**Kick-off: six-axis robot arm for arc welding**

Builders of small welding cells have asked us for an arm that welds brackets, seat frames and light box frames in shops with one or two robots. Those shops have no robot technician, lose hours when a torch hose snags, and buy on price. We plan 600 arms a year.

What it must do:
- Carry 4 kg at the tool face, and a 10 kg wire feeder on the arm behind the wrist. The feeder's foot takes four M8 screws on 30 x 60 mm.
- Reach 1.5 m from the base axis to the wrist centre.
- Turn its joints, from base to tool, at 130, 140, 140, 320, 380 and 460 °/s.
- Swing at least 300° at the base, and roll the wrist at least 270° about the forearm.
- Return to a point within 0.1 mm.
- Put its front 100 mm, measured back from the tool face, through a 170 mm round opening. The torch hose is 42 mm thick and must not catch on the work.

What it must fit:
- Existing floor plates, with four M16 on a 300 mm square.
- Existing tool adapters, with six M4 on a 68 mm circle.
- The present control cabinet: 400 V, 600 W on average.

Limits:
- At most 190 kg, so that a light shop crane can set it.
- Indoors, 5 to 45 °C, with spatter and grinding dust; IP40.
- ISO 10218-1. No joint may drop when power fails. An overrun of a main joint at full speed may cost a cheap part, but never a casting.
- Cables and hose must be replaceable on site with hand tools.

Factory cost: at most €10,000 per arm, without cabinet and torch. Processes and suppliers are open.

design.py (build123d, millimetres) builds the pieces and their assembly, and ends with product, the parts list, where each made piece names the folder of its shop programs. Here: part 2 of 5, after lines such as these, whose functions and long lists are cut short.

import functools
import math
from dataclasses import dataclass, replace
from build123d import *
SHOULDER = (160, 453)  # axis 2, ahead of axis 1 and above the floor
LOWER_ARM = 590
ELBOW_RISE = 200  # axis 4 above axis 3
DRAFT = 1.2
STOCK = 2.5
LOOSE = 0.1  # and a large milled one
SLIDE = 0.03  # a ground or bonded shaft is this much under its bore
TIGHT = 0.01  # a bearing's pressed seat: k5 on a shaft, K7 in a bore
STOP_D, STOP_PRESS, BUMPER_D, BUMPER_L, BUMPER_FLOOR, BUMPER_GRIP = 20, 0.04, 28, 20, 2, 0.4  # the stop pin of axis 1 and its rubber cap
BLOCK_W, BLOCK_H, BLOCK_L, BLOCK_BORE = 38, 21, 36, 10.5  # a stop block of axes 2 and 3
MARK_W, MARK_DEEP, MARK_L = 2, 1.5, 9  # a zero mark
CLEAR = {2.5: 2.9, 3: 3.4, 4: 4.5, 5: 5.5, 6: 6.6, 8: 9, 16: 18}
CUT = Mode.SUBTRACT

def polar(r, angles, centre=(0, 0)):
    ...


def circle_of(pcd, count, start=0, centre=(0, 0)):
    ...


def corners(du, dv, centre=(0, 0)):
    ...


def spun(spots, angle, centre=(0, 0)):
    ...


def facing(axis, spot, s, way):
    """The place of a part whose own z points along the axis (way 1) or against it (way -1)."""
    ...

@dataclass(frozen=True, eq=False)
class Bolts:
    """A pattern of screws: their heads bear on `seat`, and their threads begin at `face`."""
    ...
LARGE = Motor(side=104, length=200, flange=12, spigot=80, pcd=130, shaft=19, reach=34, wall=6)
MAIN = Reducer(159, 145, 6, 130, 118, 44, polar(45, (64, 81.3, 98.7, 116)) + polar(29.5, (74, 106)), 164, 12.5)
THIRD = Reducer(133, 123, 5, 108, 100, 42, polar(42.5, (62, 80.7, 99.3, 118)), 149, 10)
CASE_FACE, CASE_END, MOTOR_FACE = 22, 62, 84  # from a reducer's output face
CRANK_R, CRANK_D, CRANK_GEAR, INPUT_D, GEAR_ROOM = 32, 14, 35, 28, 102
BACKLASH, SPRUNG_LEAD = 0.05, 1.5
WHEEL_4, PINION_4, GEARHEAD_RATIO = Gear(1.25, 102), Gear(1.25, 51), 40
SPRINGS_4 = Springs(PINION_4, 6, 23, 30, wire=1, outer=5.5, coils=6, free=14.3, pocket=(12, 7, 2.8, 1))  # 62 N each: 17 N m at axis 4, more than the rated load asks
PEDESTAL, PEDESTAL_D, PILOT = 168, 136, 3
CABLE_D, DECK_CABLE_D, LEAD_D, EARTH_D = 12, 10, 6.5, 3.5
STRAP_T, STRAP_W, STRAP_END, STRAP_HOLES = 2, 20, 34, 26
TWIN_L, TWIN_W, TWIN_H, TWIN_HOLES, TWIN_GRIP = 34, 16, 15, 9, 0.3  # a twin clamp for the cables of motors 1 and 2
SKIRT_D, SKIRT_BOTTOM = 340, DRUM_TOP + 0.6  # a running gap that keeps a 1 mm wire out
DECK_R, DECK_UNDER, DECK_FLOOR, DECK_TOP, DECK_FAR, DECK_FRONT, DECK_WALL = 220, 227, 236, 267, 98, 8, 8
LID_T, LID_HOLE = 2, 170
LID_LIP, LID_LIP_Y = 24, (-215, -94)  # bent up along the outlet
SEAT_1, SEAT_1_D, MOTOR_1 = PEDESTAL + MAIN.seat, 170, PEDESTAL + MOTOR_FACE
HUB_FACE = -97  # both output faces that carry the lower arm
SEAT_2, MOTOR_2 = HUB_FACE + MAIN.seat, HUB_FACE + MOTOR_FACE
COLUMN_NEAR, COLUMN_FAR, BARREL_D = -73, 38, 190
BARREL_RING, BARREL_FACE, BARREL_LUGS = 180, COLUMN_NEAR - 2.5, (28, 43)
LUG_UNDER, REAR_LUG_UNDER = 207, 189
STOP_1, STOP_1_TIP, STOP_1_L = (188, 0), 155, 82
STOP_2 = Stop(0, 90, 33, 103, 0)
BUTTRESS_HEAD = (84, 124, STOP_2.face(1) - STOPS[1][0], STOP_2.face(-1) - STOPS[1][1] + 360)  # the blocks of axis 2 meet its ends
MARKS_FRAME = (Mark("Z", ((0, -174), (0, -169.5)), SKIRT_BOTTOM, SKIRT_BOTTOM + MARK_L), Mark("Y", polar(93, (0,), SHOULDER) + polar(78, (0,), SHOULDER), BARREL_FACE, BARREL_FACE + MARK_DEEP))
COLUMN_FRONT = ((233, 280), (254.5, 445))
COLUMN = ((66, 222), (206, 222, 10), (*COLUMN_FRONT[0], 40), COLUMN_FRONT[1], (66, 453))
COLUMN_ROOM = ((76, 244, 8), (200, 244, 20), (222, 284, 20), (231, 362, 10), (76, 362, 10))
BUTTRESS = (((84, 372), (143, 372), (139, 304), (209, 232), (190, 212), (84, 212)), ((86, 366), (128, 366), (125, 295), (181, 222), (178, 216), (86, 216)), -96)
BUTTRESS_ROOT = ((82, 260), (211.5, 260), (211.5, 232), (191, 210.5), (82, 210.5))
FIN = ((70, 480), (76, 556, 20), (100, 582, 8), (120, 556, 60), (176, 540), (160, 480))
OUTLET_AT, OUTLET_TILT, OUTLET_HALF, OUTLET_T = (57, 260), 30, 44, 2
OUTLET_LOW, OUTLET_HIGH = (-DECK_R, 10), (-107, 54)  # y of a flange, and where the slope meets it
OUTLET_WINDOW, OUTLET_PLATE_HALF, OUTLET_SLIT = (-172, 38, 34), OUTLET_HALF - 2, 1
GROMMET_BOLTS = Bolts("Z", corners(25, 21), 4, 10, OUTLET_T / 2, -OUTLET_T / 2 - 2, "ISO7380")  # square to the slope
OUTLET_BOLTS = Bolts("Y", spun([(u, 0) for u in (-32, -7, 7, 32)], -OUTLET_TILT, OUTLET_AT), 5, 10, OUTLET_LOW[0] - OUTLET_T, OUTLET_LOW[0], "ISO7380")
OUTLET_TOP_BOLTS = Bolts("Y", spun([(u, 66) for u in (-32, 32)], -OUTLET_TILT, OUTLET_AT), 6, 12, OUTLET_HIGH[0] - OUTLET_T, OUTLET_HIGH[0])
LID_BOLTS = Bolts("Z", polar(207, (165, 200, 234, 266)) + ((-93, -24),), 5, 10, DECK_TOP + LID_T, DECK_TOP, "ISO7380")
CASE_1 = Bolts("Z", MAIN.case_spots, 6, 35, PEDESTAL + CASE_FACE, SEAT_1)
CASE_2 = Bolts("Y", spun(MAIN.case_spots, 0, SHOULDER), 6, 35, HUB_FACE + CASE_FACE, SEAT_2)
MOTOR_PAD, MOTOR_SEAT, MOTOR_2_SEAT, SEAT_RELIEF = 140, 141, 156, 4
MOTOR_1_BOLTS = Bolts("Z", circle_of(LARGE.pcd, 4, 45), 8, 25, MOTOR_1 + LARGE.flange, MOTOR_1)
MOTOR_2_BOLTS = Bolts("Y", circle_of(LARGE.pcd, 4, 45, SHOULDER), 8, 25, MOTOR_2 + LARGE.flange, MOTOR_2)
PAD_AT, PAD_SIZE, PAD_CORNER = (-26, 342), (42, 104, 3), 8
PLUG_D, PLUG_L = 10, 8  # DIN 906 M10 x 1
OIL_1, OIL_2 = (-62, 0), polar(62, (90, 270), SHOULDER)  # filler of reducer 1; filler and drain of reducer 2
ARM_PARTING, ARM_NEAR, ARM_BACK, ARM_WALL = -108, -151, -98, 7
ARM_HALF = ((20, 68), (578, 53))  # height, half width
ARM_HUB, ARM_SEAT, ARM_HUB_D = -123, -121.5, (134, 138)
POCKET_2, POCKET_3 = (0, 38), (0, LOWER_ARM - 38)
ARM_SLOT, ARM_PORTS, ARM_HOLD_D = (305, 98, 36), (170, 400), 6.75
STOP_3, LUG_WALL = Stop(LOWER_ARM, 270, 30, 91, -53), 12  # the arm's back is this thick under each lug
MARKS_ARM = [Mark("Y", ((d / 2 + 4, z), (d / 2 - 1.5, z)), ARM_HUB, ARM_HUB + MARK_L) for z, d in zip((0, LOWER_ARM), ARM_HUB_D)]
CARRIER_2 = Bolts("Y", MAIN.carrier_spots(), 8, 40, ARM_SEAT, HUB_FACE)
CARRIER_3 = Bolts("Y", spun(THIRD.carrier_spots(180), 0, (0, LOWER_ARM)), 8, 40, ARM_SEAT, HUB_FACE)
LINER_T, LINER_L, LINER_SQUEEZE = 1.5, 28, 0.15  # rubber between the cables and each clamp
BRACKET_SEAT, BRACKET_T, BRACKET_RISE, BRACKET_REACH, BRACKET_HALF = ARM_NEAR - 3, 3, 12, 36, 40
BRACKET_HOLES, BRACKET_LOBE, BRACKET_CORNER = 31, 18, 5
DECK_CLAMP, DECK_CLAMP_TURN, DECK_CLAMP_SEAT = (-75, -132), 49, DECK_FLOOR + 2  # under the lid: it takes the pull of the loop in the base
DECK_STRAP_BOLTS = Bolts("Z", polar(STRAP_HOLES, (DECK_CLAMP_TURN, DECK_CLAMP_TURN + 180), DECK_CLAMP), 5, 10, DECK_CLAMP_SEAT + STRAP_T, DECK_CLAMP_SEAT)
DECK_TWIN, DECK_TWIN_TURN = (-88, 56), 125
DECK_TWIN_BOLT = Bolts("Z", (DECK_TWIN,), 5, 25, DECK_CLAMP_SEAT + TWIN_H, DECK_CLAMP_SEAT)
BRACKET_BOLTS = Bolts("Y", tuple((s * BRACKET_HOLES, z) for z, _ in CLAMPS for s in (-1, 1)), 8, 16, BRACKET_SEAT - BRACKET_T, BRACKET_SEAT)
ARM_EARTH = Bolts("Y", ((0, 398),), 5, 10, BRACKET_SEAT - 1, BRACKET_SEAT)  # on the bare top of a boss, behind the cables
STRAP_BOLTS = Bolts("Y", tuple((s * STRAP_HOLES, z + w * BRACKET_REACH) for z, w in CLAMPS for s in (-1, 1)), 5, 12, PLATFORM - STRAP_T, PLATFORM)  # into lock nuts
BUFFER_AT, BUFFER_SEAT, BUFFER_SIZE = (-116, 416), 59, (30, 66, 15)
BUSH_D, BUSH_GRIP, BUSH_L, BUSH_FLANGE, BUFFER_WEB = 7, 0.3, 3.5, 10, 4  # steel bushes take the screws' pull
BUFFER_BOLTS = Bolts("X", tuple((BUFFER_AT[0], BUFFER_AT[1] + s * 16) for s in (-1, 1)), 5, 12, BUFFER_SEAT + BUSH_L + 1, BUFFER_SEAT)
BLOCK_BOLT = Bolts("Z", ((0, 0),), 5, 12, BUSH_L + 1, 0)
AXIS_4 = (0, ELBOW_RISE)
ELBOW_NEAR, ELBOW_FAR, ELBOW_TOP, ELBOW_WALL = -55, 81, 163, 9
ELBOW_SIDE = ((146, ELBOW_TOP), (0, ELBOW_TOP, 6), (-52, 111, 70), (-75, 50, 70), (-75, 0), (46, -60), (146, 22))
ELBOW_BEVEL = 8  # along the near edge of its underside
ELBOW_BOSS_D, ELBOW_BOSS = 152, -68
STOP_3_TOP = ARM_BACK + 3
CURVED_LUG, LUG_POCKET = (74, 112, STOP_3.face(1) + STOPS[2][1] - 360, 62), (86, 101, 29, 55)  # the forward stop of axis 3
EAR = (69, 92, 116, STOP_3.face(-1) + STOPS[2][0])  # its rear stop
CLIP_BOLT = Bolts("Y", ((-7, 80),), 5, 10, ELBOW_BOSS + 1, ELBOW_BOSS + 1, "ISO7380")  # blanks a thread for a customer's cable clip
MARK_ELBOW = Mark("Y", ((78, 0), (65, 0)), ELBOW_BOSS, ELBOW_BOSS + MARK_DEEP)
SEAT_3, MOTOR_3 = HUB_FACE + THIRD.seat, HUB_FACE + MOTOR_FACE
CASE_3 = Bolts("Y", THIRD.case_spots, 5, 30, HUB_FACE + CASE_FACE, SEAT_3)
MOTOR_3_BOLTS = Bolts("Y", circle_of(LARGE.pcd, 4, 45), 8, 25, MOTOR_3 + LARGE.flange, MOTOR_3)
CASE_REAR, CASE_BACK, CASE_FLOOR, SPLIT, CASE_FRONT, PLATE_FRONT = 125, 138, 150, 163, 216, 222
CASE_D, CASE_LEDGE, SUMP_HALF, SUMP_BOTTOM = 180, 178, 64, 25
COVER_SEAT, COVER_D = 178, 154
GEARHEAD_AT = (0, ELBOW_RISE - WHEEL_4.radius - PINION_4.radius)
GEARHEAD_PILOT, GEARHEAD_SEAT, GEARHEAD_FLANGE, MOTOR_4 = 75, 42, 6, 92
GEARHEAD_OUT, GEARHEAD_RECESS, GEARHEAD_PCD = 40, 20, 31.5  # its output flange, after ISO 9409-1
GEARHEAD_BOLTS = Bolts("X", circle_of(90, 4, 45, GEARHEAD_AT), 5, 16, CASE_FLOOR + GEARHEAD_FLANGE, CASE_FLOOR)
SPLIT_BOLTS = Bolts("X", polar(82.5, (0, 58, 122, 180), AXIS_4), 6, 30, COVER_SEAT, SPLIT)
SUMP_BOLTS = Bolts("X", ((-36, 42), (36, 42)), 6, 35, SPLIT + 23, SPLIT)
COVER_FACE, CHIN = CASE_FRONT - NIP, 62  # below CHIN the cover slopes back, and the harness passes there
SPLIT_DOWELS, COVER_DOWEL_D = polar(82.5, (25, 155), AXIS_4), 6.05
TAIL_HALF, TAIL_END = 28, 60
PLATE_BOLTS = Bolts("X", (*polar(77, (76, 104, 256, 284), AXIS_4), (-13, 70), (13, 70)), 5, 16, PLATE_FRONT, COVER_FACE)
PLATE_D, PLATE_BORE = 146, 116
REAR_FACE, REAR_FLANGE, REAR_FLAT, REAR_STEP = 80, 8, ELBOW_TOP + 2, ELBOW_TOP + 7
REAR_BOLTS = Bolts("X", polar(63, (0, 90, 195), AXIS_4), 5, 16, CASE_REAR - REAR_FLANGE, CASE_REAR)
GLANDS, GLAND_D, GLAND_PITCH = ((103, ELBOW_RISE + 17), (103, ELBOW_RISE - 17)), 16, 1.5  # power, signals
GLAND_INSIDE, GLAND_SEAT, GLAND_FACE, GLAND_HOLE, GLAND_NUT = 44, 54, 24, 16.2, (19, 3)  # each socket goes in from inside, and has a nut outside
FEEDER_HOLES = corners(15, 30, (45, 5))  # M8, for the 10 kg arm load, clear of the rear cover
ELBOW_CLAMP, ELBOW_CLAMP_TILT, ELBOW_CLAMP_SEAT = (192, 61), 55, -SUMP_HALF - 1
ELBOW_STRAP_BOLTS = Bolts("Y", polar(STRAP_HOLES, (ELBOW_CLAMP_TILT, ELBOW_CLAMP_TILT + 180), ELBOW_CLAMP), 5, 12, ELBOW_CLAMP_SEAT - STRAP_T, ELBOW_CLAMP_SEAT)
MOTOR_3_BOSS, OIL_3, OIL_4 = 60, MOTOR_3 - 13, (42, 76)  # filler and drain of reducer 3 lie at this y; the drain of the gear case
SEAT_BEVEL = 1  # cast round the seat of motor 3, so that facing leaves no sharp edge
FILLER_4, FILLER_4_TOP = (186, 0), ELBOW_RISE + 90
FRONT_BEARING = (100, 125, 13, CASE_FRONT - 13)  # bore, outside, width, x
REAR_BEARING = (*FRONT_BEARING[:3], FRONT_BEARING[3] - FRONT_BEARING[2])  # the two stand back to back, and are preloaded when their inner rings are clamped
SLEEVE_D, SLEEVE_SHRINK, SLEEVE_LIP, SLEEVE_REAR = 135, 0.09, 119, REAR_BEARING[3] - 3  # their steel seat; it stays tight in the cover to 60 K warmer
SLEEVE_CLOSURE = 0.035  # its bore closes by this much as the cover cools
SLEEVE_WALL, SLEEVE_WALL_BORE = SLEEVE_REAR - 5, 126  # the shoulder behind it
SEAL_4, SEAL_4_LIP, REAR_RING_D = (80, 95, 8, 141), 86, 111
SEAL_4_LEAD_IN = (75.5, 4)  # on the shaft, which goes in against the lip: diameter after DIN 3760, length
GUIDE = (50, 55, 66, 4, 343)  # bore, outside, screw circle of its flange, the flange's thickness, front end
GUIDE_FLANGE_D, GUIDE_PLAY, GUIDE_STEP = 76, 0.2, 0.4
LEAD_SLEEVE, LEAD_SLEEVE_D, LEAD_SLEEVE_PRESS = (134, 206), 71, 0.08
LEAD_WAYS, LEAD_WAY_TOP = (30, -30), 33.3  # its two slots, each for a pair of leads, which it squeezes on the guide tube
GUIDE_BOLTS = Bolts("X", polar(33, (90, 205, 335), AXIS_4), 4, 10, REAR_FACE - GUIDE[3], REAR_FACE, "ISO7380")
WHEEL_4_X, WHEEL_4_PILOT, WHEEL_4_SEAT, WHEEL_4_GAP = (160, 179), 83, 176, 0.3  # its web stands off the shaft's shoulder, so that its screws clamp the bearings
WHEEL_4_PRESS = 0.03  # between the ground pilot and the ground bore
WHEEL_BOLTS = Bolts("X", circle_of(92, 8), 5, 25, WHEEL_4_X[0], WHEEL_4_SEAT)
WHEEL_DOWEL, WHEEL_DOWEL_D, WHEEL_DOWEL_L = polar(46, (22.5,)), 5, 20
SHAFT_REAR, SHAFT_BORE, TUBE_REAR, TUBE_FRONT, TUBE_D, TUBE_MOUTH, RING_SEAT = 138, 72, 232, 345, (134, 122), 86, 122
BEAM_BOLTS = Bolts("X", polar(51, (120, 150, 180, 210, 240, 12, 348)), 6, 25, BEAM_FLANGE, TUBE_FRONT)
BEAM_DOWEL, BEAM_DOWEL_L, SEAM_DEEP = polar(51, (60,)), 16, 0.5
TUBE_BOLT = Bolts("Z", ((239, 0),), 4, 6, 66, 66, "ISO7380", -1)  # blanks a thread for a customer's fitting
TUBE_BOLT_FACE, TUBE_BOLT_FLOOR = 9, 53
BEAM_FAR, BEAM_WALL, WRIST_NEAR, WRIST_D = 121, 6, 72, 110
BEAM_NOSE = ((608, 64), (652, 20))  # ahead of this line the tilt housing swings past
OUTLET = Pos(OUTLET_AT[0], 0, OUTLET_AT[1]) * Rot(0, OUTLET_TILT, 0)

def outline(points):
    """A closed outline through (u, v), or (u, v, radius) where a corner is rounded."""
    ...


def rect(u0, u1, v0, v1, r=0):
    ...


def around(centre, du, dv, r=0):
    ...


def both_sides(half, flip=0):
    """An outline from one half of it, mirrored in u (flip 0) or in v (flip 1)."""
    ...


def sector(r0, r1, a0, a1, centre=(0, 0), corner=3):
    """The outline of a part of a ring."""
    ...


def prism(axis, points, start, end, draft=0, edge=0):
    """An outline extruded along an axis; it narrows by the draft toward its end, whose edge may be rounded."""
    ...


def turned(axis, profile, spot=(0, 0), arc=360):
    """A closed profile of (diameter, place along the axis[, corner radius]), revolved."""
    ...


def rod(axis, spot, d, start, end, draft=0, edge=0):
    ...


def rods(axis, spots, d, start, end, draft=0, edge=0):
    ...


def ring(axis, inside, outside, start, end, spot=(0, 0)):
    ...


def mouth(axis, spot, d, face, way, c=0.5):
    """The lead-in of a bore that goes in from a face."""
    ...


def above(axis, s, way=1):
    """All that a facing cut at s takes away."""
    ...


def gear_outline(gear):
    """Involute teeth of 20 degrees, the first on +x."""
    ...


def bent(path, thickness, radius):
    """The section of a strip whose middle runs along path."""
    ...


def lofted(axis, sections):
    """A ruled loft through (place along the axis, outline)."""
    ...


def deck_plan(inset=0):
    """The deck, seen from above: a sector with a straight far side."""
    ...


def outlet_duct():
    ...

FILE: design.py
@functools.cache
def frame_skin():
    with BuildPart() as skin:
        add(turned("Z", ((0, DECK_UNDER - 14), (2 * DECK_R, DECK_UNDER, 3), (2 * DECK_R, DECK_TOP), (0, DECK_TOP))))
        add(prism("Z", rect(-250, DECK_FRONT, -250, DECK_FAR), 200, 280), mode=Mode.INTERSECT)
        add(prism("Y", ((-4, DECK_UNDER - 3), (84, DECK_UNDER - 3), (90, 238), (22, 278), (DECK_FRONT + 0.5, DECK_TOP), (-4, DECK_TOP)), -58, -DECK_R + 1, DRAFT))
        add(turned("Z", ((0, SKIRT_BOTTOM - STOCK), (SKIRT_D, SKIRT_BOTTOM - STOCK), (SKIRT_D, 198, 12), (SKIRT_D - 20, 230, 6), (170, 238, 6), (160, MOTOR_1 - 1), (0, MOTOR_1 - 1))))
        add([rod("Z", (0, 0), MOTOR_PAD, MOTOR_1 - 2, MOTOR_1 + STOCK), outlet_duct()])
        for side in (COLUMN_NEAR, COLUMN_FAR):
            add(prism("Y", COLUMN, 0, side, DRAFT, 5))
            add(rod("Y", SHOULDER, BARREL_D, 0, side + math.copysign(0.5, side), DRAFT, 6))
        add(rod("Y", SHOULDER, BARREL_RING, COLUMN_NEAR + 2, BARREL_FACE, 5))
        add([prism("Y", [(*p, 2) for p in spun(corners(6, 5, (BARREL_D / 2 - 2, 0)), a, SHOULDER)], 0, side, DRAFT) for a in BARREL_LUGS for side in (-6, 22)])
        add(prism("Y", sector(*BUTTRESS_HEAD, SHOULDER), STOP_2.root, ARM_BACK + 3, DRAFT))
        add(lofted("Y", ((COLUMN_NEAR + 8, BUTTRESS[0]), (BUTTRESS[2], BUTTRESS[1]))))
        add(prism("Y", BUTTRESS_ROOT, 0, COLUMN_NEAR + 8, DRAFT))
        add(prism("Y", FIN, 0, COLUMN_FAR - 6, DRAFT))
        for side in (-1, 1):
            add(prism("Y", rect(150, 210, LUG_UNDER, 232, 4), 0, side * 24, 2))  # front lug
            add(prism("Y", ((-DECK_R + 1, REAR_LUG_UNDER, 4), (-150, REAR_LUG_UNDER), (-150, 230), (-DECK_R + 1, 230)), 0, side * 72, DRAFT) & rod("Z", (0, 0), 2 * DECK_R - 4, 180, 240))  # rear lug
    return skin.part


@functools.cache
def frame_rooms():
    """The room round reducer 1, the deck's tub, the outlet and the hollows of the column."""
    y, wide, long = OUTLET_WINDOW
    with BuildPart() as tub:
        extrude(Plane.XY.offset(DECK_FLOOR) * deck_plan(DECK_WALL), amount=40)
        add(prism("X", rect(-62, 62, 199, DECK_FLOOR + 4, 6), -172, -205))
        add([rod("Z", (0, 0), 164, 230, MOTOR_1 - 1), *rods("Z", LID_BOLTS.spots, 20, 230, 280)], mode=CUT)
        for du, dv, *place in ((STRAP_END, STRAP_W / 2, DECK_CLAMP_TURN, DECK_CLAMP), (TWIN_L / 2, TWIN_W / 2, DECK_TWIN_TURN, DECK_TWIN)):  # seats of the clamps
            add(prism("Z", spun(corners(du + 3, dv + 3), *place), 230, DECK_CLAMP_SEAT), mode=CUT)
        add(prism("Z", rect(-20, DECK_FRONT + 1, -LID_HOLE / 2, LID_HOLE / 2), MOTOR_1 - 1, DECK_FLOOR + 40))
        add(rod("Z", (0, 0), MOTOR_PAD, MOTOR_1 - 2, MOTOR_1 + STOCK), mode=CUT)
        add(prism("Y", ((-10, DECK_FLOOR), (60, DECK_FLOOR), (76, 250), (34, 268), (26, 262), (-10, 262)), -90, -196))
        add(OUTLET * prism("X", ((-202, -8), (-202, 6), (-98, 46), (-68, 46), (-68, -8)), -OUTLET_HALF + 8, OUTLET_HALF - 12))
        add(OUTLET * prism("Z", around((0, y), long / 2 + 3, wide / 2 + 4, 6), 0, 60))
    with BuildPart() as rooms:
        add(tub.part)
        add(turned("Z", ((0, 165), (308, 165), (308, 200, 10), (296, 221, 6), (186, 226, 6), (174, SEAT_1 - STOCK), (MAIN.body - 6, SEAT_1 - STOCK), (MAIN.body - 6, PEDESTAL + CASE_END), (GEAR_ROOM, PEDESTAL + CASE_END), (GEAR_ROOM, MOTOR_1 - 10, 3), (LARGE.spigot - 6, MOTOR_1 - 10), (LARGE.spigot - 6, 270), (0, 270))))
        add(prism("Z", rect(-146, -106, -78, 78, 14), 205, 245))  # the harness rises here
        add(turned("Y", ((0, -90), (MAIN.flange - 5, -90), (MAIN.flange - 5, SEAT_2 - STOCK), (MAIN.body - 6, SEAT_2 - STOCK), (MAIN.body - 6, HUB_FACE + CASE_END), (GEAR_ROOM, HUB_FACE + CASE_END), (GEAR_ROOM, MOTOR_2 - 10, 3), (LARGE.spigot - 6, MOTOR_2 - 10), (LARGE.spigot - 6, 0), (0, 0)), SHOULDER))
        add(turned("Y", ((0, MOTOR_2 + STOCK), (166, MOTOR_2 + STOCK, 4), (170, 50), (0, 50)), SHOULDER))
        add(prism("Y", COLUMN_ROOM, COLUMN_FAR - 9, COLUMN_NEAR + 9, edge=5))
        add(prism("Y", rect(100, 196, 262, 344, 20), 20, 50))
    return rooms.part


def reducer_seat(axis, spot, reducer, face, start):
    """The stepped bore for a reducer and its motor, from the reducer's output face."""
    steps = ((0, start), (reducer.flange + 1, start), (reducer.flange + 1, reducer.seat), (reducer.body + 1, reducer.seat), (reducer.body, reducer.seat + 0.5), (reducer.body, CASE_END + 2), (0, CASE_END + 2))
    return [turned(axis, [(d, face + s) for d, s in steps], spot), rod(axis, spot, LARGE.spigot, face + CASE_END, face + MOTOR_FACE + 4), mouth(axis, spot, LARGE.spigot, face + MOTOR_FACE, -1)]


def make_frame():
    with BuildPart() as frame:
        add(frame_skin())
        add(frame_rooms(), mode=CUT)
        add([above("Z", SKIRT_BOTTOM, -1), rod("Z", (0, 0), SEAT_1_D, SEAT_1, SEAT_1 - 5)], mode=CUT)
        add(reducer_seat("Z", (0, 0), MAIN, PEDESTAL, 30) + CASE_1.tapped(), mode=CUT)
        add([rod("Z", (0, 0), MOTOR_SEAT, MOTOR_1, MOTOR_1 + SEAT_RELIEF), rod("Z", OIL_1, PLUG_D, PEDESTAL + CASE_END - 4, MOTOR_1 + 4)], mode=CUT)
        add(MOTOR_1_BOLTS.tapped() + LID_BOLTS.tapped() + DECK_STRAP_BOLTS.tapped() + DECK_TWIN_BOLT.tapped(DECK_UNDER - 5), mode=CUT)
        add(reducer_seat("Y", SHOULDER, MAIN, HUB_FACE, 10) + CASE_2.tapped(), mode=CUT)
        add([rod("Y", SHOULDER, MOTOR_2_SEAT, MOTOR_2, MOTOR_2 + 4), *rods("Y", OIL_2, PLUG_D, HUB_FACE + CASE_END, MOTOR_2)], mode=CUT)
        add(MOTOR_2_BOLTS.tapped(), mode=CUT)
        add(OUTLET * prism("Y", rect(-60, 60, -24, 16), OUTLET_LOW[0], OUTLET_LOW[0] - 5), mode=CUT)
        add(OUTLET * prism("Y", rect(-52, 52, OUTLET_HIGH[1] - 2, 84), OUTLET_HIGH[0], OUTLET_HIGH[0] - 5), mode=CUT)
        add(OUTLET_BOLTS.tapped() + OUTLET_TOP_BOLTS.tapped() + [SLOPE * hole for hole in rods("Z", GROMMET_BOLTS.spots, GROMMET_BOLTS.size, 0, GROMMET_FLOOR)], mode=CUT)
        add([rod("Z", STOP_1, STOP_D, LUG_UNDER - 2, STOP_1_TIP + STOP_1_L), *(mark.groove() for mark in MARKS_FRAME)], mode=CUT)
    return frame.part


LIP_PATH = ((0, LID_T / 2), (4.4, LID_T / 2), *polar(LID_LIP, (90 - OUTLET_TILT,), (4.4, LID_T / 2)))


def lid_outline():
    with BuildSketch() as plan:
        add(deck_plan())
        Circle(LID_HOLE / 2, mode=CUT)
        add(outline(rect(LIP_PATH[0][0] + 1, 2 * DECK_FRONT, -2 * DECK_R, LID_LIP_Y[1] + LID_T)), mode=CUT)
        with Locations(*LID_BOLTS.spots):
            Circle(CLEAR[LID_BOLTS.size] / 2, mode=CUT)
    return plan.sketch


def make_deck_lid():
    with BuildPart() as lid:
        extrude(lid_outline(), amount=LID_T)
        add(prism("Y", bent(LIP_PATH, LID_T, LID_T), *LID_LIP_Y))
    return lid.part


OUTLET_PATH = ((OUTLET_LOW[0] - 1, -10), (OUTLET_LOW[0] - 1, OUTLET_LOW[1] + 1.5), (OUTLET_HIGH[0] - 1, OUTLET_HIGH[1] + 1.5), (OUTLET_HIGH[0] - 1, 76))


def outlet_slope():
    y, ((y0, w0), (y1, w1)) = OUTLET_WINDOW[0], OUTLET_PATH[1:3]
    return Plane((0, y, w0 + (w1 - w0) * (y - y0) / (y1 - y0)), x_dir=(1, 0, 0), z_dir=(0, w0 - w1, y1 - y0))


SLOPE, GROMMET_FLOOR = OUTLET * Location(outlet_slope()), -19


def make_outlet_plate():
    """Slit from its window to the lower edge."""
    _, wide, long = OUTLET_WINDOW
    with BuildPart() as plate:
        add(prism("X", bent(OUTLET_PATH, OUTLET_T, OUTLET_T), -OUTLET_PLATE_HALF, OUTLET_PLATE_HALF))
        with BuildSketch(outlet_slope()):
            RectangleRounded(long, wide, 6)
            with Locations(*GROMMET_BOLTS.spots):
                Circle(CLEAR[GROMMET_BOLTS.size] / 2)
        extrude(amount=3, both=True, mode=CUT)
        add(prism("X", rect(OUTLET_LOW[0] - 5, OUTLET_WINDOW[0], -20, 40), -OUTLET_SLIT / 2, OUTLET_SLIT / 2), mode=CUT)
        for bolts in (OUTLET_BOLTS, OUTLET_TOP_BOLTS):
            add([OUTLET.inverse() * hole for hole in bolts.clearance()], mode=CUT)
    return plate.part


def pad_place():
    """On the near half of the column's front, which leans forward and has its draft."""
    (x0, z0), (x1, z1) = COLUMN_FRONT
    y, z = PAD_AT
    lean = math.degrees(math.atan2(x1 - x0, z1 - z0))
    return Pos(x0 + (x1 - x0) * (z - z0) / (z1 - z0), 0, z) * Rot(0, lean, 0) * Rot(0, 0, -DRAFT) * facing("X", (y, 0), 0, 1)


def make_frame_pad():
    with BuildPart() as pad:
        with BuildSketch():
            RectangleRounded(*PAD_SIZE[:2], PAD_CORNER)
        extrude(amount=PAD_SIZE[2])
    return pad.part


def make_frame_stop_pin():
    """Soft steel: it bears the drive's peak, and in an overrun at full speed it bends by some 12 mm and is replaced."""
    return make_dowel(STOP_D + STOP_PRESS, STOP_1_L)


# ---- Lower arm


def arm_section(z, inset=0, near=ARM_NEAR):
    """An eight-sided box with draft from the parting; its width tapers toward the elbow."""
    (z0, h0), (z1, h1) = ARM_HALF
    half, near, back = h0 + (h1 - h0) * (z - z0) / (z1 - z0) - inset, near + inset, ARM_BACK - inset
    bevel = min(15, (ARM_PARTING - near) / 2.4) - inset / 2
    return both_sides(((half - 1, back, 1.5), (half, ARM_PARTING), (half - 1, near + bevel, 4), (half - 1 - 1.25 * bevel, near, 4)))


@functools.cache
def lower_arm_skin():
    (z0, _), (z1, _) = ARM_HALF
    with BuildPart() as skin:
        add(lofted("Z", ((z0, arm_section(z0, near=ARM_HUB + 1)), (z0 + 9, arm_section(z0 + 9)), (z1 - 9, arm_section(z1 - 9)), (z1, arm_section(z1, near=ARM_HUB + 1)))))
        for z, d in zip((0, LOWER_ARM), ARM_HUB_D):
            add(turned("Y", ((0, HUB_FACE + PILOT + STOCK), (d - 1.5, HUB_FACE + PILOT + STOCK), (d, ARM_PARTING), (d - 1.5, ARM_HUB, 5), (0, ARM_HUB)), (0, z)))
        add(rod("Y", POCKET_2, 80, ARM_HUB + 2, ARM_NEAR + 1.5, 11, 2))
        add(rod("Y", (0, LOWER_ARM - 4), 76, ARM_HUB + 2, ARM_NEAR + 3, 24, 8))
        add(rods("Y", (POCKET_2, POCKET_3), 62, ARM_NEAR - 5, ARM_HUB, 5, 2), mode=CUT)
        add(rods("Y", BRACKET_BOLTS.spots, 24, ARM_NEAR + 10, BRACKET_SEAT - 1.5, 5) + rods("Y", ARM_EARTH.spots, 14, ARM_NEAR + 2, ARM_EARTH.face - 1.5, 5))
        add([prism("Y", stop.lug(), ARM_BACK, ARM_BACK + BLOCK_H, DRAFT) for stop in (STOP_2, STOP_3)])
        for end in (ARM_BACK - 0.5, ARM_NEAR + 17):
            add(prism("Y", rect(44, BUFFER_SEAT + STOCK, BUFFER_AT[1] - 34, BUFFER_AT[1] + 34, 3), ARM_PARTING, end, 2))
    return skin.part


@functools.cache
def lower_arm_rooms():
    z, long, wide = ARM_SLOT
    with BuildPart() as rooms:
        add(lofted("Z", [(s, arm_section(s, ARM_WALL)) for s in (78, LOWER_ARM - 78)]))
        add(rods("Y", BRACKET_BOLTS.spots, 22, ARM_NEAR, ARM_NEAR + 17, 8), mode=CUT)
        for stop in (STOP_2, STOP_3):
            add(prism("Y", around(polar(stop.r, (stop.middle,), (0, stop.z))[0], 70, 36), ARM_BACK, ARM_BACK - LUG_WALL, edge=4), mode=CUT)
        add(prism("Y", rect(40, 70, BUFFER_AT[1] - 26, BUFFER_AT[1] + 26, 5), BUFFER_AT[0] - 8, ARM_BACK), mode=CUT)
        add(prism("Y", around((0, z), wide / 2, long / 2, wide / 2 - 0.5), ARM_NEAR + 12, ARM_NEAR - 10))
        add(rods("Y", [(0, s) for s in ARM_PORTS], 44, ARM_BACK - 12, ARM_BACK + 10))
    return rooms.part


BLOCK_AT = STOP_2.places() + STOP_3.places()

def make_lower_arm():
    with BuildPart() as arm:
        add(lower_arm_skin())
        add(lower_arm_rooms(), mode=CUT)
        add([*rods("Y", ((0, 0), (0, LOWER_ARM)), ARM_HUB_D[1] + 2, HUB_FACE + PILOT, HUB_FACE + 8), above("Y", BRACKET_SEAT, -1), prism("X", around(BUFFER_AT, 30, 40), BUFFER_SEAT, BUFFER_SEAT + 5)], mode=CUT)
        for z, reducer, bolts in ((0, MAIN, CARRIER_2), (LOWER_ARM, THIRD, CARRIER_3)):
            add([rod("Y", (0, z), reducer.carrier, HUB_FACE, HUB_FACE + 8), mouth("Y", (0, z), reducer.carrier, HUB_FACE + PILOT, -1)], mode=CUT)
            add(bolts.clearance() + bolts.spot_faces(34), mode=CUT)
        add(BRACKET_BOLTS.tapped(ARM_NEAR + 18) + BUFFER_BOLTS.tapped(), mode=CUT)
        add([place * hole for place in BLOCK_AT for hole in BLOCK_BOLT.tapped()] + [mark.groove() for mark in MARKS_ARM], mode=CUT)
        add(ARM_EARTH.tapped(ARM_NEAR + ARM_WALL + 1), mode=CUT)
        add(rods("Y", BRACKET_BOLTS.spots, ARM_HOLD_D, BRACKET_SEAT, ARM_BACK + 1), mode=CUT)  # drilled on through, to hold it on the mill
    return arm.part


BRACKET_PATH = ((-11, BRACKET_T / 2), (13.5, BRACKET_T / 2), (23.5, BRACKET_T / 2 + BRACKET_RISE), (BRACKET_REACH + 12, BRACKET_T / 2 + BRACKET_RISE))
STRAP_GAP, STRAP_WAY = 2 * (CABLE_D + LINER_T) - 1, CABLE_D + LINER_T + 0.2  # squeezes the four cables
STRAP_HIGH, STRAP_HALF = STRAP_GAP + STRAP_T / 2, STRAP_WAY + STRAP_T / 2
STRAP_PATH = both_sides(((-STRAP_END, STRAP_T / 2), (-STRAP_HALF, STRAP_T / 2), (-STRAP_HALF, STRAP_HIGH)))


def bracket_outline(start, end):
    """Its foot is forked, with a round lobe at each screw."""
    inner, r = BRACKET_HALF - BRACKET_LOBE, BRACKET_LOBE / 2 - 0.5
    return both_sides(((start + 14, inner, 4), (start, inner, r), (start, BRACKET_HALF, r), (end, BRACKET_HALF, BRACKET_CORNER)), 1)


def make_cable_bracket():
    with BuildPart() as bracket:
        add(prism("X", bent(BRACKET_PATH, BRACKET_T, BRACKET_T), -BRACKET_HALF, BRACKET_HALF))
        add(Rot(0, 0, 90) * prism("Z", bracket_outline(BRACKET_PATH[0][0], BRACKET_PATH[-1][0]), 0, BRACKET_RISE + BRACKET_T), mode=Mode.INTERSECT)
        with Locations(*[(s * BRACKET_HOLES, 0) for s in (-1, 1)]):
            Hole(CLEAR[8] / 2)
        with Locations(*[(s * STRAP_HOLES, BRACKET_REACH) for s in (-1, 1)]):
            Hole(CLEAR[STRAP_BOLTS.size] / 2)
    return bracket.part


def make_cable_strap():
    with BuildPart() as strap:
        add(prism("Y", bent(STRAP_PATH, STRAP_T, STRAP_T), -STRAP_W / 2, STRAP_W / 2))
        with Locations(*[(s * STRAP_HOLES, 0) for s in (-1, 1)]):
            Hole(CLEAR[STRAP_BOLTS.size] / 2)
    return strap.part


def make_arm_buffer():
    wide, long, high = BUFFER_SIZE
    spots = [(0, z - BUFFER_AT[1]) for _, z in BUFFER_BOLTS.spots]
    with BuildPart() as buffer:
        add(prism("Z", around((0, 0), wide / 2, long / 2, 9), 0, high, 14, 4))
        add(rods("Z", spots, BUSH_D - BUSH_GRIP, 0, high) + rods("Z", spots, BUSH_FLANGE + 0.5, BUFFER_WEB, high + 1), mode=CUT)
    return buffer.part


def make_stop_block():
    """Polyurethane of 55 Shore D. It takes an overrun of axis 2 at full speed and load in 16 mm, and one of axis 3 in 12."""
    with BuildPart() as block:
        Box(BLOCK_W, BLOCK_H, BLOCK_L, align=(Align.CENTER, Align.CENTER, Align.MIN))
        with Locations((0, 0, BLOCK_L)):
            CounterBoreHole((BUSH_D - BUSH_GRIP) / 2, BLOCK_BORE / 2, BLOCK_L - BUFFER_WEB)
    return block.part


def make_stop_bumper():
    """A rubber cap, stretched over the tip of the stop pin."""
    mouth_at = BUMPER_L - BUMPER_FLOOR
    with BuildPart() as bumper:
        add(rod("Z", (0, 0), BUMPER_D, mouth_at, -BUMPER_FLOOR, 1, 2))
        add(rod("Z", (0, 0), STOP_D - BUMPER_GRIP / 2, mouth_at, 0, 0.6, 1), mode=CUT)
    return bumper.part


# ---- Elbow


def sump(inset=0):
    """The lower part of the gear case, seen along axis 4."""
    return both_sides(((SUMP_HALF - inset, SUMP_BOTTOM + inset, 34 - inset), (SUMP_HALF - inset, ELBOW_RISE)))


def over_ledge():
    return prism("X", rect(-100, 100, CASE_LEDGE, 300), 100, 230)


def elbow_bevel():
    (x0, z0), (x1, z1) = ELBOW_SIDE[-2:]
    edge = Pos(x0, ELBOW_NEAR, z0) * Rot(0, -math.degrees(math.atan2(z1 - z0, x1 - x0)), 0)
    return edge * prism("X", ((-2, -2), (ELBOW_BEVEL + 3, -2), (-2, ELBOW_BEVEL + 3)), 0, 150)


@functools.cache
def elbow_skin():
    raw = SPLIT + STOCK
    with BuildPart() as skin:
        add(prism("Y", ELBOW_SIDE, 0, ELBOW_NEAR, DRAFT, 3))
        add(elbow_bevel(), mode=CUT)
        add(prism("Y", ELBOW_SIDE, 0, ELBOW_FAR, DRAFT))
        add(turned("Y", ((0, ELBOW_BOSS), (ELBOW_BOSS_D - 3, ELBOW_BOSS, 2), (ELBOW_BOSS_D + 2, 0), (0, 0))))
        add([prism("Y", sector(80, 118, 21, 64, corner=8), ELBOW_NEAR + 2, -72, 10), prism("Y", sector(*CURVED_LUG), STOP_3.root, STOP_3_TOP, DRAFT)])
        add(prism("Y", sector(*LUG_POCKET, corner=4), STOP_3_TOP - 1, STOP_3_TOP + 18, 6), mode=CUT)
        add([prism("Y", sector(*EAR), STOP_3.root, STOP_3_TOP, DRAFT), *rods("Y", CLIP_BOLT.spots, 15, ELBOW_NEAR + 2, ELBOW_BOSS - 0.5, 3)])
        add(lofted("Y", ((ELBOW_NEAR + 2, sector(69.5, 91.5, 96, 128, corner=1.5)), (STOP_3_TOP + 1, sector(71, 89, 118, 128, corner=1.5)))))  # the ear's ramp
        add(prism("Y", ((70, -2), (70, -14), (114, -7), (114, -3)), ELBOW_NEAR + 2, ELBOW_NEAR - 8, 3))
        add(prism("X", sump(), CASE_BACK, raw))
        add(turned("X", ((0, CASE_REAR - STOCK), (138, CASE_REAR - STOCK), (145, CASE_REAR + 1), (COVER_D, raw), (0, raw)), AXIS_4))  # bevelled as cast, so that facing leaves no sharp edge
        add(turned("X", ((0, CASE_REAR + 1), (146, CASE_REAR + 1), (CASE_D - 2, 141, 18), (CASE_D, raw), (0, raw)), AXIS_4) & over_ledge())
    return skin.part


@functools.cache
def elbow_rooms():
    """The channel that holds motors 3 and 4, the seat of reducer 3 and the gear room."""
    channel = ((CASE_BACK, ELBOW_TOP - 13, 6), (-4, ELBOW_TOP - 13), (-20, 170), (-90, 170), (-90, -90), (112, -90), (66, -33), (CASE_BACK, 27, 6))
    with BuildPart() as rooms:
        add(prism("Y", channel, ELBOW_FAR + 10, ELBOW_NEAR + ELBOW_WALL))
        add(prism("Z", ((-40, 0), (-14, 0), (19, 46, 20), (30, ELBOW_FAR + 10), (-40, ELBOW_FAR + 10)), ELBOW_TOP - 20, ELBOW_TOP + 5))  # the roof is cut back over motor 4
        add(turned("Y", ((0, -60), (ELBOW_BOSS_D + 6, -60), (ELBOW_BOSS_D + 6, -36), (0, -36))), mode=CUT)
        boss = around((0, 0), MOTOR_3_BOSS, MOTOR_3_BOSS, 10)
        seat = prism("Y", boss, MOTOR_3 - SEAT_BEVEL, MOTOR_3 + STOCK, 45) & rod("Y", (0, 0), MOTOR_PAD + 2 * SEAT_BEVEL, MOTOR_3 - SEAT_BEVEL, 0, 45)
        add([prism("Y", boss, -40, MOTOR_3 - SEAT_BEVEL), seat], mode=CUT)
        add(turned("Y", ((0, -80), (THIRD.flange - 5, -80), (THIRD.flange - 5, SEAT_3 - STOCK), (GEAR_ROOM, SEAT_3 - STOCK), (GEAR_ROOM, MOTOR_3 - 10, 3), (LARGE.spigot - 6, MOTOR_3 - 10), (LARGE.spigot - 6, 0), (0, 0))))
        add(prism("X", sump(7), CASE_FLOOR + STOCK, SPLIT + 10) - rods("X", SUMP_BOLTS.spots, 22, CASE_FLOOR, SPLIT + 12))
        add(rod("X", AXIS_4, REAR_RING_D, CASE_BACK + 1, CASE_REAR - 6), mode=CUT)  # a full wall round the seal
        add(turned("X", ((0, 110), (SEAL_4_LIP - 6, 110), (SEAL_4_LIP - 6, SEAL_4[3] + STOCK), (SEAL_4[1] - 6, SEAL_4[3] + STOCK), (SEAL_4[1] - 6, CASE_FLOOR), (138, CASE_FLOOR, 4), (138, SPLIT + 10), (0, SPLIT + 10)), AXIS_4))
        add(rod("X", GEARHEAD_AT, GEARHEAD_PILOT - 6, CASE_BACK - 5, SPLIT))
        add(rods("X", GEARHEAD_BOLTS.spots, 13, CASE_BACK + 1, CASE_BACK - 4, 3), mode=CUT)  # keep these holes blind
    return rooms.part


def make_elbow_housing():
    with BuildPart() as elbow:
        add(elbow_skin())
        add(elbow_rooms(), mode=CUT)
        add(reducer_seat("Y", (0, 0), THIRD, HUB_FACE, 20) + CASE_3.tapped(), mode=CUT)
        add(rod("Y", (0, 0), MOTOR_SEAT, MOTOR_3, MOTOR_3 + SEAT_RELIEF), mode=CUT)
        add(MOTOR_3_BOLTS.tapped() + [rod(*hole, PLUG_D, -MOTOR_3_BOSS - 1, -48) for hole in (("X", (OIL_3, 0)), ("Z", (0, OIL_3)))], mode=CUT)
        add([*rods("Y", CLIP_BOLT.spots, 16, ELBOW_BOSS - 2, CLIP_BOLT.seat), *CLIP_BOLT.tapped(), MARK_ELBOW.groove()], mode=CUT)
        add([above("X", SPLIT), prism("X", rect(-90, 90, REAR_STEP, 290), CASE_REAR, CASE_REAR - 4)], mode=CUT)
        add([rod("X", AXIS_4, SEAL_4_LIP, CASE_REAR - 4, SPLIT), rod("X", AXIS_4, SEAL_4[1], SEAL_4[3], SPLIT), mouth("X", AXIS_4, SEAL_4[1], CASE_FLOOR, -1)], mode=CUT)
        add(prism("X", around(GEARHEAD_AT, GEARHEAD_SEAT, GEARHEAD_SEAT, 10), CASE_FLOOR, SPLIT), mode=CUT)
        add([rod("X", GEARHEAD_AT, GEARHEAD_PILOT, CASE_BACK - 2, SPLIT), mouth("X", GEARHEAD_AT, GEARHEAD_PILOT, CASE_FLOOR, -1)], mode=CUT)
        add(GEARHEAD_BOLTS.tapped() + SPLIT_BOLTS.tapped() + SUMP_BOLTS.tapped() + REAR_BOLTS.tapped(), mode=CUT)
        add(rods("X", SPLIT_DOWELS, 6, SPLIT - 9, SPLIT) + rods("Z", FEEDER_HOLES, 8, ELBOW_TOP - 15, ELBOW_TOP + 1), mode=CUT)
    return elbow.part


def chin(inset=0):
    return prism("Y", ((CASE_FRONT + 10, CHIN + inset + 10), (CASE_FRONT - 60, CHIN + inset - 60), (CASE_FRONT + 10, CHIN + inset - 60)), -80, 80)


@functools.cache
def gear_cover_skin():
    back, front = SPLIT - STOCK, CASE_FRONT + STOCK
    with BuildPart() as skin:
        add(prism("X", sump(), back, front, DRAFT, 4))
        add(turned("X", ((0, back), (COVER_D, back), (COVER_D - 3, front), (0, front)), AXIS_4))
        add(turned("X", ((0, back), (CASE_D, back), (CASE_D - 1, COVER_SEAT + 1.5, 3), (0, COVER_SEAT + 1.5)), AXIS_4) & prism("X", rect(-100, 100, CASE_LEDGE, 300), back, front, DRAFT))
        for angle, half in ((17, 10), (163, 10), (90, 13)):  # ribs
            rib = lofted("X", ((back + 1, rect(60, 89, -half - 1, half + 1, 2)), (COVER_SEAT + 14, rect(60, 87.5, -half, half, 2)), (front - 3, rect(60, 77, -half + 1, half - 1, 2))))
            add(Pos(0, 0, ELBOW_RISE) * Rot(angle, 0, 0) * rib)
        add(rods("X", PLATE_BOLTS.spots[:4], 19, back, front, 2))
        add(prism("X", rect(ELBOW_CLAMP_SEAT - STOCK, -40, 28, 93, 5), back, front - 1, DRAFT))  # pad for the cable strap
        add(prism("X", rect(-10, 10, FILLER_4_TOP - 12, FILLER_4_TOP + 1, 3), back, FILLER_4[0] + 12, DRAFT))  # boss of the filler
        add(chin(), mode=CUT)
    return skin.part


@functools.cache
def gear_cover_rooms():
    """Room for the wheel, the pinion and the grease."""
    with BuildPart() as rooms:
        add(prism("X", sump(7), SPLIT - 10, CASE_FRONT - 7, DRAFT, 4))
        add(prism("X", rect(-70, -44, 20, 93, 5), SPLIT - 12, CASE_FRONT), mode=CUT)
        add([rod("X", AXIS_4, COVER_D, SLEEVE_WALL, CASE_FRONT), *rods("X", PLATE_BOLTS.spots[2:4], 19, CASE_FRONT, PLATE_BOLTS.floor - 4, 4), chin(10)], mode=CUT)
        add(rods("X", SUMP_BOLTS.spots, 20, SPLIT - 12, CASE_FRONT) + rods("X", PLATE_BOLTS.spots[4:], 15, CASE_FRONT, PLATE_BOLTS.floor - 4, 4), mode=CUT)
        steps = ((SLEEVE_WALL_BORE - 5, SLEEVE_WALL), (SLEEVE_WALL_BORE - 5, SLEEVE_REAR + STOCK), (SLEEVE_D - 5, SLEEVE_REAR + STOCK), (SLEEVE_D - 5, CASE_FRONT + 10))
        add(turned("X", ((0, SPLIT - 10), (139, SPLIT - 10), (138, SLEEVE_WALL, 3), *steps, (0, CASE_FRONT + 10)), AXIS_4))
        add(prism("X", rect(-6, 6, ELBOW_RISE + 60, ELBOW_RISE + 75, 3), SPLIT - 10, FILLER_4[0]))  # the way from the filler
    return rooms.part


FILLER_4_FLOOR = ELBOW_RISE + 73


def make_gear_cover():
    with BuildPart() as cover:
        add(gear_cover_skin())
        add(gear_cover_rooms(), mode=CUT)
        add([above("X", SPLIT, -1), above("X", COVER_FACE), prism("Y", rect(150, 230, 20, 100), ELBOW_CLAMP_SEAT, ELBOW_CLAMP_SEAT - 5)], mode=CUT)
        add([rod("X", AXIS_4, SLEEVE_D, SLEEVE_REAR, CASE_FRONT), rod("X", AXIS_4, SLEEVE_WALL_BORE, SPLIT, SLEEVE_REAR), mouth("X", AXIS_4, SLEEVE_D, COVER_FACE, -1)], mode=CUT)
        add(SPLIT_BOLTS.clearance() + SPLIT_BOLTS.spot_faces(40) + SUMP_BOLTS.clearance() + SUMP_BOLTS.spot_faces(30) + PLATE_BOLTS.tapped() + ELBOW_STRAP_BOLTS.tapped(), mode=CUT)
        add(rods("X", SPLIT_DOWELS, COVER_DOWEL_D, SPLIT, SPLIT + 9) + [rod("X", OIL_4, PLUG_D, CASE_FRONT - 10, CASE_FRONT), rod("Z", FILLER_4, PLUG_D, FILLER_4_FLOOR, FILLER_4_TOP + 2)], mode=CUT)
    return cover.part


SLEEVE_OUTSIDE = ((SLEEVE_D - 1, SLEEVE_REAR), (SLEEVE_D + SLEEVE_SHRINK, SLEEVE_REAR + 1), (SLEEVE_D + SLEEVE_SHRINK, COVER_FACE))
SLEEVE_BORE = FRONT_BEARING[1] - TIGHT + SLEEVE_CLOSURE
SLEEVE_INSIDE = ((FRONT_BEARING[1] + 1, COVER_FACE), (SLEEVE_BORE, COVER_FACE - 0.5), (SLEEVE_BORE, REAR_BEARING[3]), (SLEEVE_LIP, REAR_BEARING[3]), (SLEEVE_LIP, SLEEVE_REAR))


def make_bearing_sleeve():
    """Shrunk into the gear cover, which closes its bore to K7. Both outer rings are pressed into it, and the bearing plate clamps them against its lip."""
    return turned("Z", SLEEVE_OUTSIDE + SLEEVE_INSIDE)


def bearing_plate_outline():
    """A ring with two ears and a tail; the notch in its near edge is the zero mark of axis 4."""
    r, tail = PLATE_D / 2, TAIL_END - ELBOW_RISE
    spots = spun(PLATE_BOLTS.spots, 0, (0, -ELBOW_RISE))
    with BuildSketch() as plan:
        Circle(r)
        with Locations(*spots[:2]):
            Circle(8)
        add(outline(((-TAIL_HALF - 10, -55), (-TAIL_HALF, -110, 60), (-TAIL_HALF, tail, 8), (TAIL_HALF, tail, 8), (TAIL_HALF, -110, 60), (TAIL_HALF + 10, -55))))
        fillet(plan.vertices().filter_by(lambda v: abs(math.hypot(v.X, v.Y) - r) < 0.01 and abs(v.Y) > 1), 3)
        with Locations(*spots):
            Circle(CLEAR[PLATE_BOLTS.size] / 2 + 0.5, mode=CUT)
        Circle(PLATE_BORE / 2, mode=CUT)
        add(outline(((-r - 1, 3), (-r - 1, -3), (-r + 2, 0, 0.5))), mode=CUT)
    return plan.sketch


def make_bearing_plate():
    with BuildPart() as plate:
        extrude(bearing_plate_outline(), amount=PLATE_FRONT - CASE_FRONT)
    return plate.part


@functools.cache
def rear_cover_skin():
    front = CASE_REAR + STOCK
    with BuildPart() as skin:
        add(turned("X", ((0, front), (142, front), (141, CASE_REAR - REAR_FLANGE - 1.6, 2), (106, CASE_REAR - REAR_FLANGE - 1.6, 4), (98, REAR_FACE - STOCK, 5), (0, REAR_FACE - STOCK)), AXIS_4))
        for side in (-1, 1):  # gussets beside the top screw
            add(lofted("X", ((REAR_FACE + 12, rect(side * 12 - 2.5, side * 12 + 2.5, 244, 249)), (CASE_REAR - 6, rect(side * 12 - 3.5, side * 12 + 3.5, 240, 269)))))
        add(prism("X", rect(30, GLAND_SEAT + STOCK + 1, ELBOW_RISE - 36, ELBOW_RISE + 36, 4), CASE_REAR - 4, REAR_FACE + 6, DRAFT))
        add(prism("Y", ((70, 100), (front + 1, 100), (front + 1, REAR_FLAT), (70, REAR_FLAT + 1.5)), -80, 80), mode=CUT)
    return skin.part


@functools.cache
def rear_cover_rooms():
    with BuildPart() as rooms:
        add(turned("X", ((0, CASE_REAR + 10), (94, CASE_REAR + 10), (87, REAR_FACE + 9, 4), (0, REAR_FACE + 9)), AXIS_4))
        add(prism("X", rect(0, GLAND_INSIDE, ELBOW_RISE - 31, ELBOW_RISE + 29, 2), REAR_FACE + 11, CASE_REAR + 10))  # seats of the sockets
        add(prism("X", rect(-60, 60, 100, REAR_FLAT + 5.5), REAR_FACE, CASE_REAR - 4), mode=CUT)
        add([rod("X", AXIS_4, GUIDE[1] - 5, REAR_FACE - 10, CASE_REAR), prism("X", rect(-80, 80, 150, REAR_STEP + 1), CASE_REAR - 3.5, CASE_REAR + 10)])
    return rooms.part


def make_rear_cover():
    with BuildPart() as cover:
        add(rear_cover_skin())
        add(rear_cover_rooms(), mode=CUT)
        add([above("X", CASE_REAR), above("X", REAR_FACE, -1), rod("X", AXIS_4, GUIDE[1], REAR_FACE, CASE_REAR), mouth("X", AXIS_4, GUIDE[1], REAR_FACE, 1)], mode=CUT)
        add(REAR_BOLTS.clearance() + REAR_BOLTS.spot_faces(36) + GUIDE_BOLTS.tapped(REAR_FACE + 10), mode=CUT)
        add(rods("Y", GLANDS, GLAND_FACE, GLAND_SEAT, GLAND_SEAT + 6) + rods("Y", GLANDS, GLAND_HOLE, GLAND_INSIDE, GLAND_SEAT), mode=CUT)
    return cover.part


GUIDE_D = [GUIDE[1] - GUIDE_PLAY - k * GUIDE_STEP for k in range(3)]  # in the rear cover, under the lead sleeve, and ahead of it
GUIDE_OUTSIDE = ((GUIDE_D[0], REAR_FACE), (GUIDE_D[0], LEAD_SLEEVE[0] - 1), (GUIDE_D[1], LEAD_SLEEVE[0]), (GUIDE_D[1], LEAD_SLEEVE[1]), (GUIDE_D[2], LEAD_SLEEVE[1] + 2), (GUIDE_D[2], GUIDE[4] - 0.5), (GUIDE_D[2] - 1, GUIDE[4]))


def make_guide_tube():
    """Keeps the torch hose off the wrist motors' leads, which coil round it."""
    bore, _, _, flange, end = GUIDE
    rear = REAR_FACE - flange
    with BuildPart() as tube:
        add(turned("Z", ((bore + 2, rear), (GUIDE_FLANGE_D, rear), (GUIDE_FLANGE_D, REAR_FACE), *GUIDE_OUTSIDE, (bore, end), (bore, rear + 1))))
        add(rods("Z", spun(GUIDE_BOLTS.spots, 0, (0, -ELBOW_RISE)), CLEAR[4], rear, REAR_FACE), mode=CUT)
        add(prism("Z", rect(-50, 50, -50, REAR_FLAT + 1 - ELBOW_RISE), rear, REAR_FACE), mode=CUT)
    return tube.part


LEAD_SLEEVE_BORE = GUIDE_D[1] - LEAD_SLEEVE_PRESS


def make_lead_sleeve():
    """Stands still on the guide tube. It holds the leads, and takes them past the turning shaft's rear edge and narrow bore."""
    rear, front = LEAD_SLEEVE
    with BuildPart() as sleeve:
        add(turned("Z", ((LEAD_SLEEVE_BORE, rear), (LEAD_SLEEVE_D, rear), (LEAD_SLEEVE_D, front - 1), (LEAD_SLEEVE_D - 1, front), (LEAD_SLEEVE_BORE, front))))
        add([prism("Z", spun(corners(LEAD_WAY_TOP / 2, LEAD_D, (LEAD_WAY_TOP / 2, 0)), a), rear, front) for a in LEAD_WAYS], mode=CUT)
    return sleeve.part


PINION_4_X, SPRUNG_4_X = (WHEEL_4_X[0] - 1, 172), (172, WHEEL_4_X[1])
PINION_4_SPIGOT, PINION_4_JOURNAL, PINION_4_END, HEAD_HOLE = 3, 14, 182, 10
CIRCLIP = (13.4, 1, 1.1)  # DIN 471 14 x 1: groove, thickness, width of the groove
PINION_BOLTS = Bolts("Z", circle_of(GEARHEAD_PCD, 6), 5, 20, *PINION_4_X[::-1])
HEAD_HOLES = spun(PINION_BOLTS.spots, -PINION_4.angle(SPRUNG_LEAD / 2 + BACKLASH))  # in the sprung half, midway between free and in mesh


def make_axis_4_pinion():
    """Centred in the gearhead's output flange, and screwed to it; its journal carries the sprung half."""
    spigot, journal, (groove, _, slit) = GEARHEAD_RECESS - 2 * TIGHT, PINION_4_JOURNAL - SLIDE, CIRCLIP
    wide, clip, end = (x - PINION_4_X[0] for x in (*SPRUNG_4_X, PINION_4_END))
    with BuildPart() as pinion:
        extrude(gear_outline(PINION_4), amount=wide, dir=(0, 0, 1))
        add(turned("Z", ((0, -PINION_4_SPIGOT), (spigot - 1, -PINION_4_SPIGOT), (spigot, 0.5 - PINION_4_SPIGOT), (spigot, 0), (0, 0))))
        add(turned("Z", ((0, wide), (journal, wide), (journal, end - 0.5), (journal - 1, end), (0, end))))
        add([ring("Z", groove, PINION_4_JOURNAL, clip, clip + slit), *SPRINGS_4.pockets(wide, -1)], mode=CUT)
        with PolarLocations(GEARHEAD_PCD / 2, len(PINION_BOLTS.spots)):
            Hole(CLEAR[PINION_BOLTS.size] / 2)
    return pinion.part


def make_axis_4_sprung_half():
    """Free on the pinion's journal, and clear of its screw heads."""
    wide = SPRUNG_4_X[1] - SPRUNG_4_X[0]
    with BuildPart() as half:
        extrude(gear_outline(PINION_4), amount=wide, dir=(0, 0, 1))
        add([rod("Z", (0, 0), PINION_4_JOURNAL, 0, wide), mouth("Z", (0, 0), PINION_4_JOURNAL, 0, 1), *SPRINGS_4.pockets(0, 1, SPRUNG_LEAD)], mode=CUT)
        with Locations(*HEAD_HOLES):
            Hole(HEAD_HOLE / 2)
    return half.part


def make_pinion_spring(springs):
    return ring("Z", springs.outer - 2 * springs.wire, springs.outer, 0, springs.fitted)


# ---- Upper arm

WHEEL_4_HUB, WHEEL_4_WEB = (108, REAR_BEARING[3] - WHEEL_4_X[0]), WHEEL_4_SEAT - WHEEL_4_GAP - WHEEL_4_X[0]


def make_axis_4_wheel():
    """Pressed on the shaft and dowelled; its hub clamps the inner rings of both bearings."""
    (hub, long), recess = WHEEL_4_HUB, FRONT_BEARING[0] + 1
    with BuildPart() as wheel:
        extrude(gear_outline(WHEEL_4), amount=WHEEL_4_X[1] - WHEEL_4_X[0], dir=(0, 0, 1))
        add(rod("Z", (0, 0), hub, 0, long))
        add(turned("Z", ((0, 0), (WHEEL_4_PILOT, 0), (WHEEL_4_PILOT, WHEEL_4_WEB - 0.5), (WHEEL_4_PILOT + 1, WHEEL_4_WEB), (recess, WHEEL_4_WEB), (recess, long), (0, long))), mode=CUT)
        add(rods("Z", WHEEL_BOLTS.spots, CLEAR[WHEEL_BOLTS.size], 0, WHEEL_4_WEB) + rods("Z", WHEEL_DOWEL, WHEEL_DOWEL_D + SLIDE, 0, WHEEL_4_WEB), mode=CUT)
    return wheel.part


SHAFT_OUTSIDE = ((SEAL_4_LEAD_IN[0], SHAFT_REAR), (SEAL_4[0] - LOOSE, SHAFT_REAR + SEAL_4_LEAD_IN[1]), (SEAL_4[0] - LOOSE, WHEEL_4_X[0] - 3),
                 (WHEEL_4_PILOT - 1, WHEEL_4_X[0] - 2), (WHEEL_4_PILOT + WHEEL_4_PRESS, WHEEL_4_X[0] - 1), (WHEEL_4_PILOT + WHEEL_4_PRESS, WHEEL_4_SEAT), (FRONT_BEARING[0] - 1, WHEEL_4_SEAT),
                 (FRONT_BEARING[0] + TIGHT, WHEEL_4_SEAT + 0.5), (FRONT_BEARING[0] + TIGHT, CASE_FRONT),
                 (110, CASE_FRONT), (110, PLATE_FRONT + 1), (RING_SEAT, PLATE_FRONT + 1), (RING_SEAT, TUBE_REAR), (TUBE_D[0] - 2, TUBE_REAR), (TUBE_D[0], TUBE_REAR + 1), (TUBE_D[1], TUBE_FRONT - 0.5), (TUBE_D[1] - 1, TUBE_FRONT))
SHAFT_ROOM = ((0, 196), (74, 196), (84, 204, 6), (84, 214, 8), (104, 230, 10), (114, 244, 10), (106, 321, 8), (TUBE_MOUTH - 5, 330), (0, 330))  # cored, with room for the leads' coil


SEAM = [(x, SEAM_DEEP - (TUBE_D[0] + (TUBE_D[1] - TUBE_D[0]) * (x - TUBE_REAR) / (TUBE_FRONT - TUBE_REAR)) / 2) for x in (TUBE_REAR - 2, TUBE_FRONT + 2)]  # along the near side; it is the zero mark of axis 4

def make_tubular_shaft():
    with BuildPart() as shaft:
        add(turned("X", ((SHAFT_BORE + 1, SHAFT_REAR), *SHAFT_OUTSIDE, (TUBE_MOUTH + 1, TUBE_FRONT), (TUBE_MOUTH, TUBE_FRONT - 0.5), (TUBE_MOUTH, 300), (SHAFT_BORE, 300), (SHAFT_BORE, SHAFT_REAR + 0.5))))
        add(turned("X", SHAFT_ROOM), mode=CUT)
        add(WHEEL_BOLTS.tapped() + BEAM_BOLTS.tapped() + rods("X", BEAM_DOWEL, 6, TUBE_FRONT - BEAM_DOWEL_L / 2, TUBE_FRONT), mode=CUT)
        add(rods("X", WHEEL_DOWEL, WHEEL_DOWEL_D, WHEEL_4_SEAT, WHEEL_4_SEAT + WHEEL_DOWEL_L / 2), mode=CUT)
        add(TUBE_BOLT.tapped(TUBE_BOLT_FLOOR) + rods("Z", TUBE_BOLT.spots, TUBE_BOLT_FACE, TUBE_BOLT.seat, TUBE_D[0]), mode=CUT)
        add(prism("Z", (*SEAM, *((x, y - 3) for x, y in SEAM[::-1])), -MARK_W / 2, MARK_W / 2), mode=CUT)
    return shaft.part


def beam_section(near, far, half, inset=0):
    near, far, half, bevel = near + inset, far - 1.7 * inset, half - inset, 13 - inset / 2
    return both_sides(((far, half, 1.5 + inset / 2), (near + bevel, half - (far - near) * 0.025, 6), (near, half - 2 - bevel, 6)), 1)


def swing_room(inset=0):
    """Where the tilt housing swings."""
    (x0, z0), (x1, z1) = BEAM_NOSE
    return prism("Y", both_sides(((x1 - 1.4 * inset, z1, 6), (x0 - 1.4 * inset, z0), (800, z0)), 1), 20, WRIST_NEAR + inset, DRAFT)
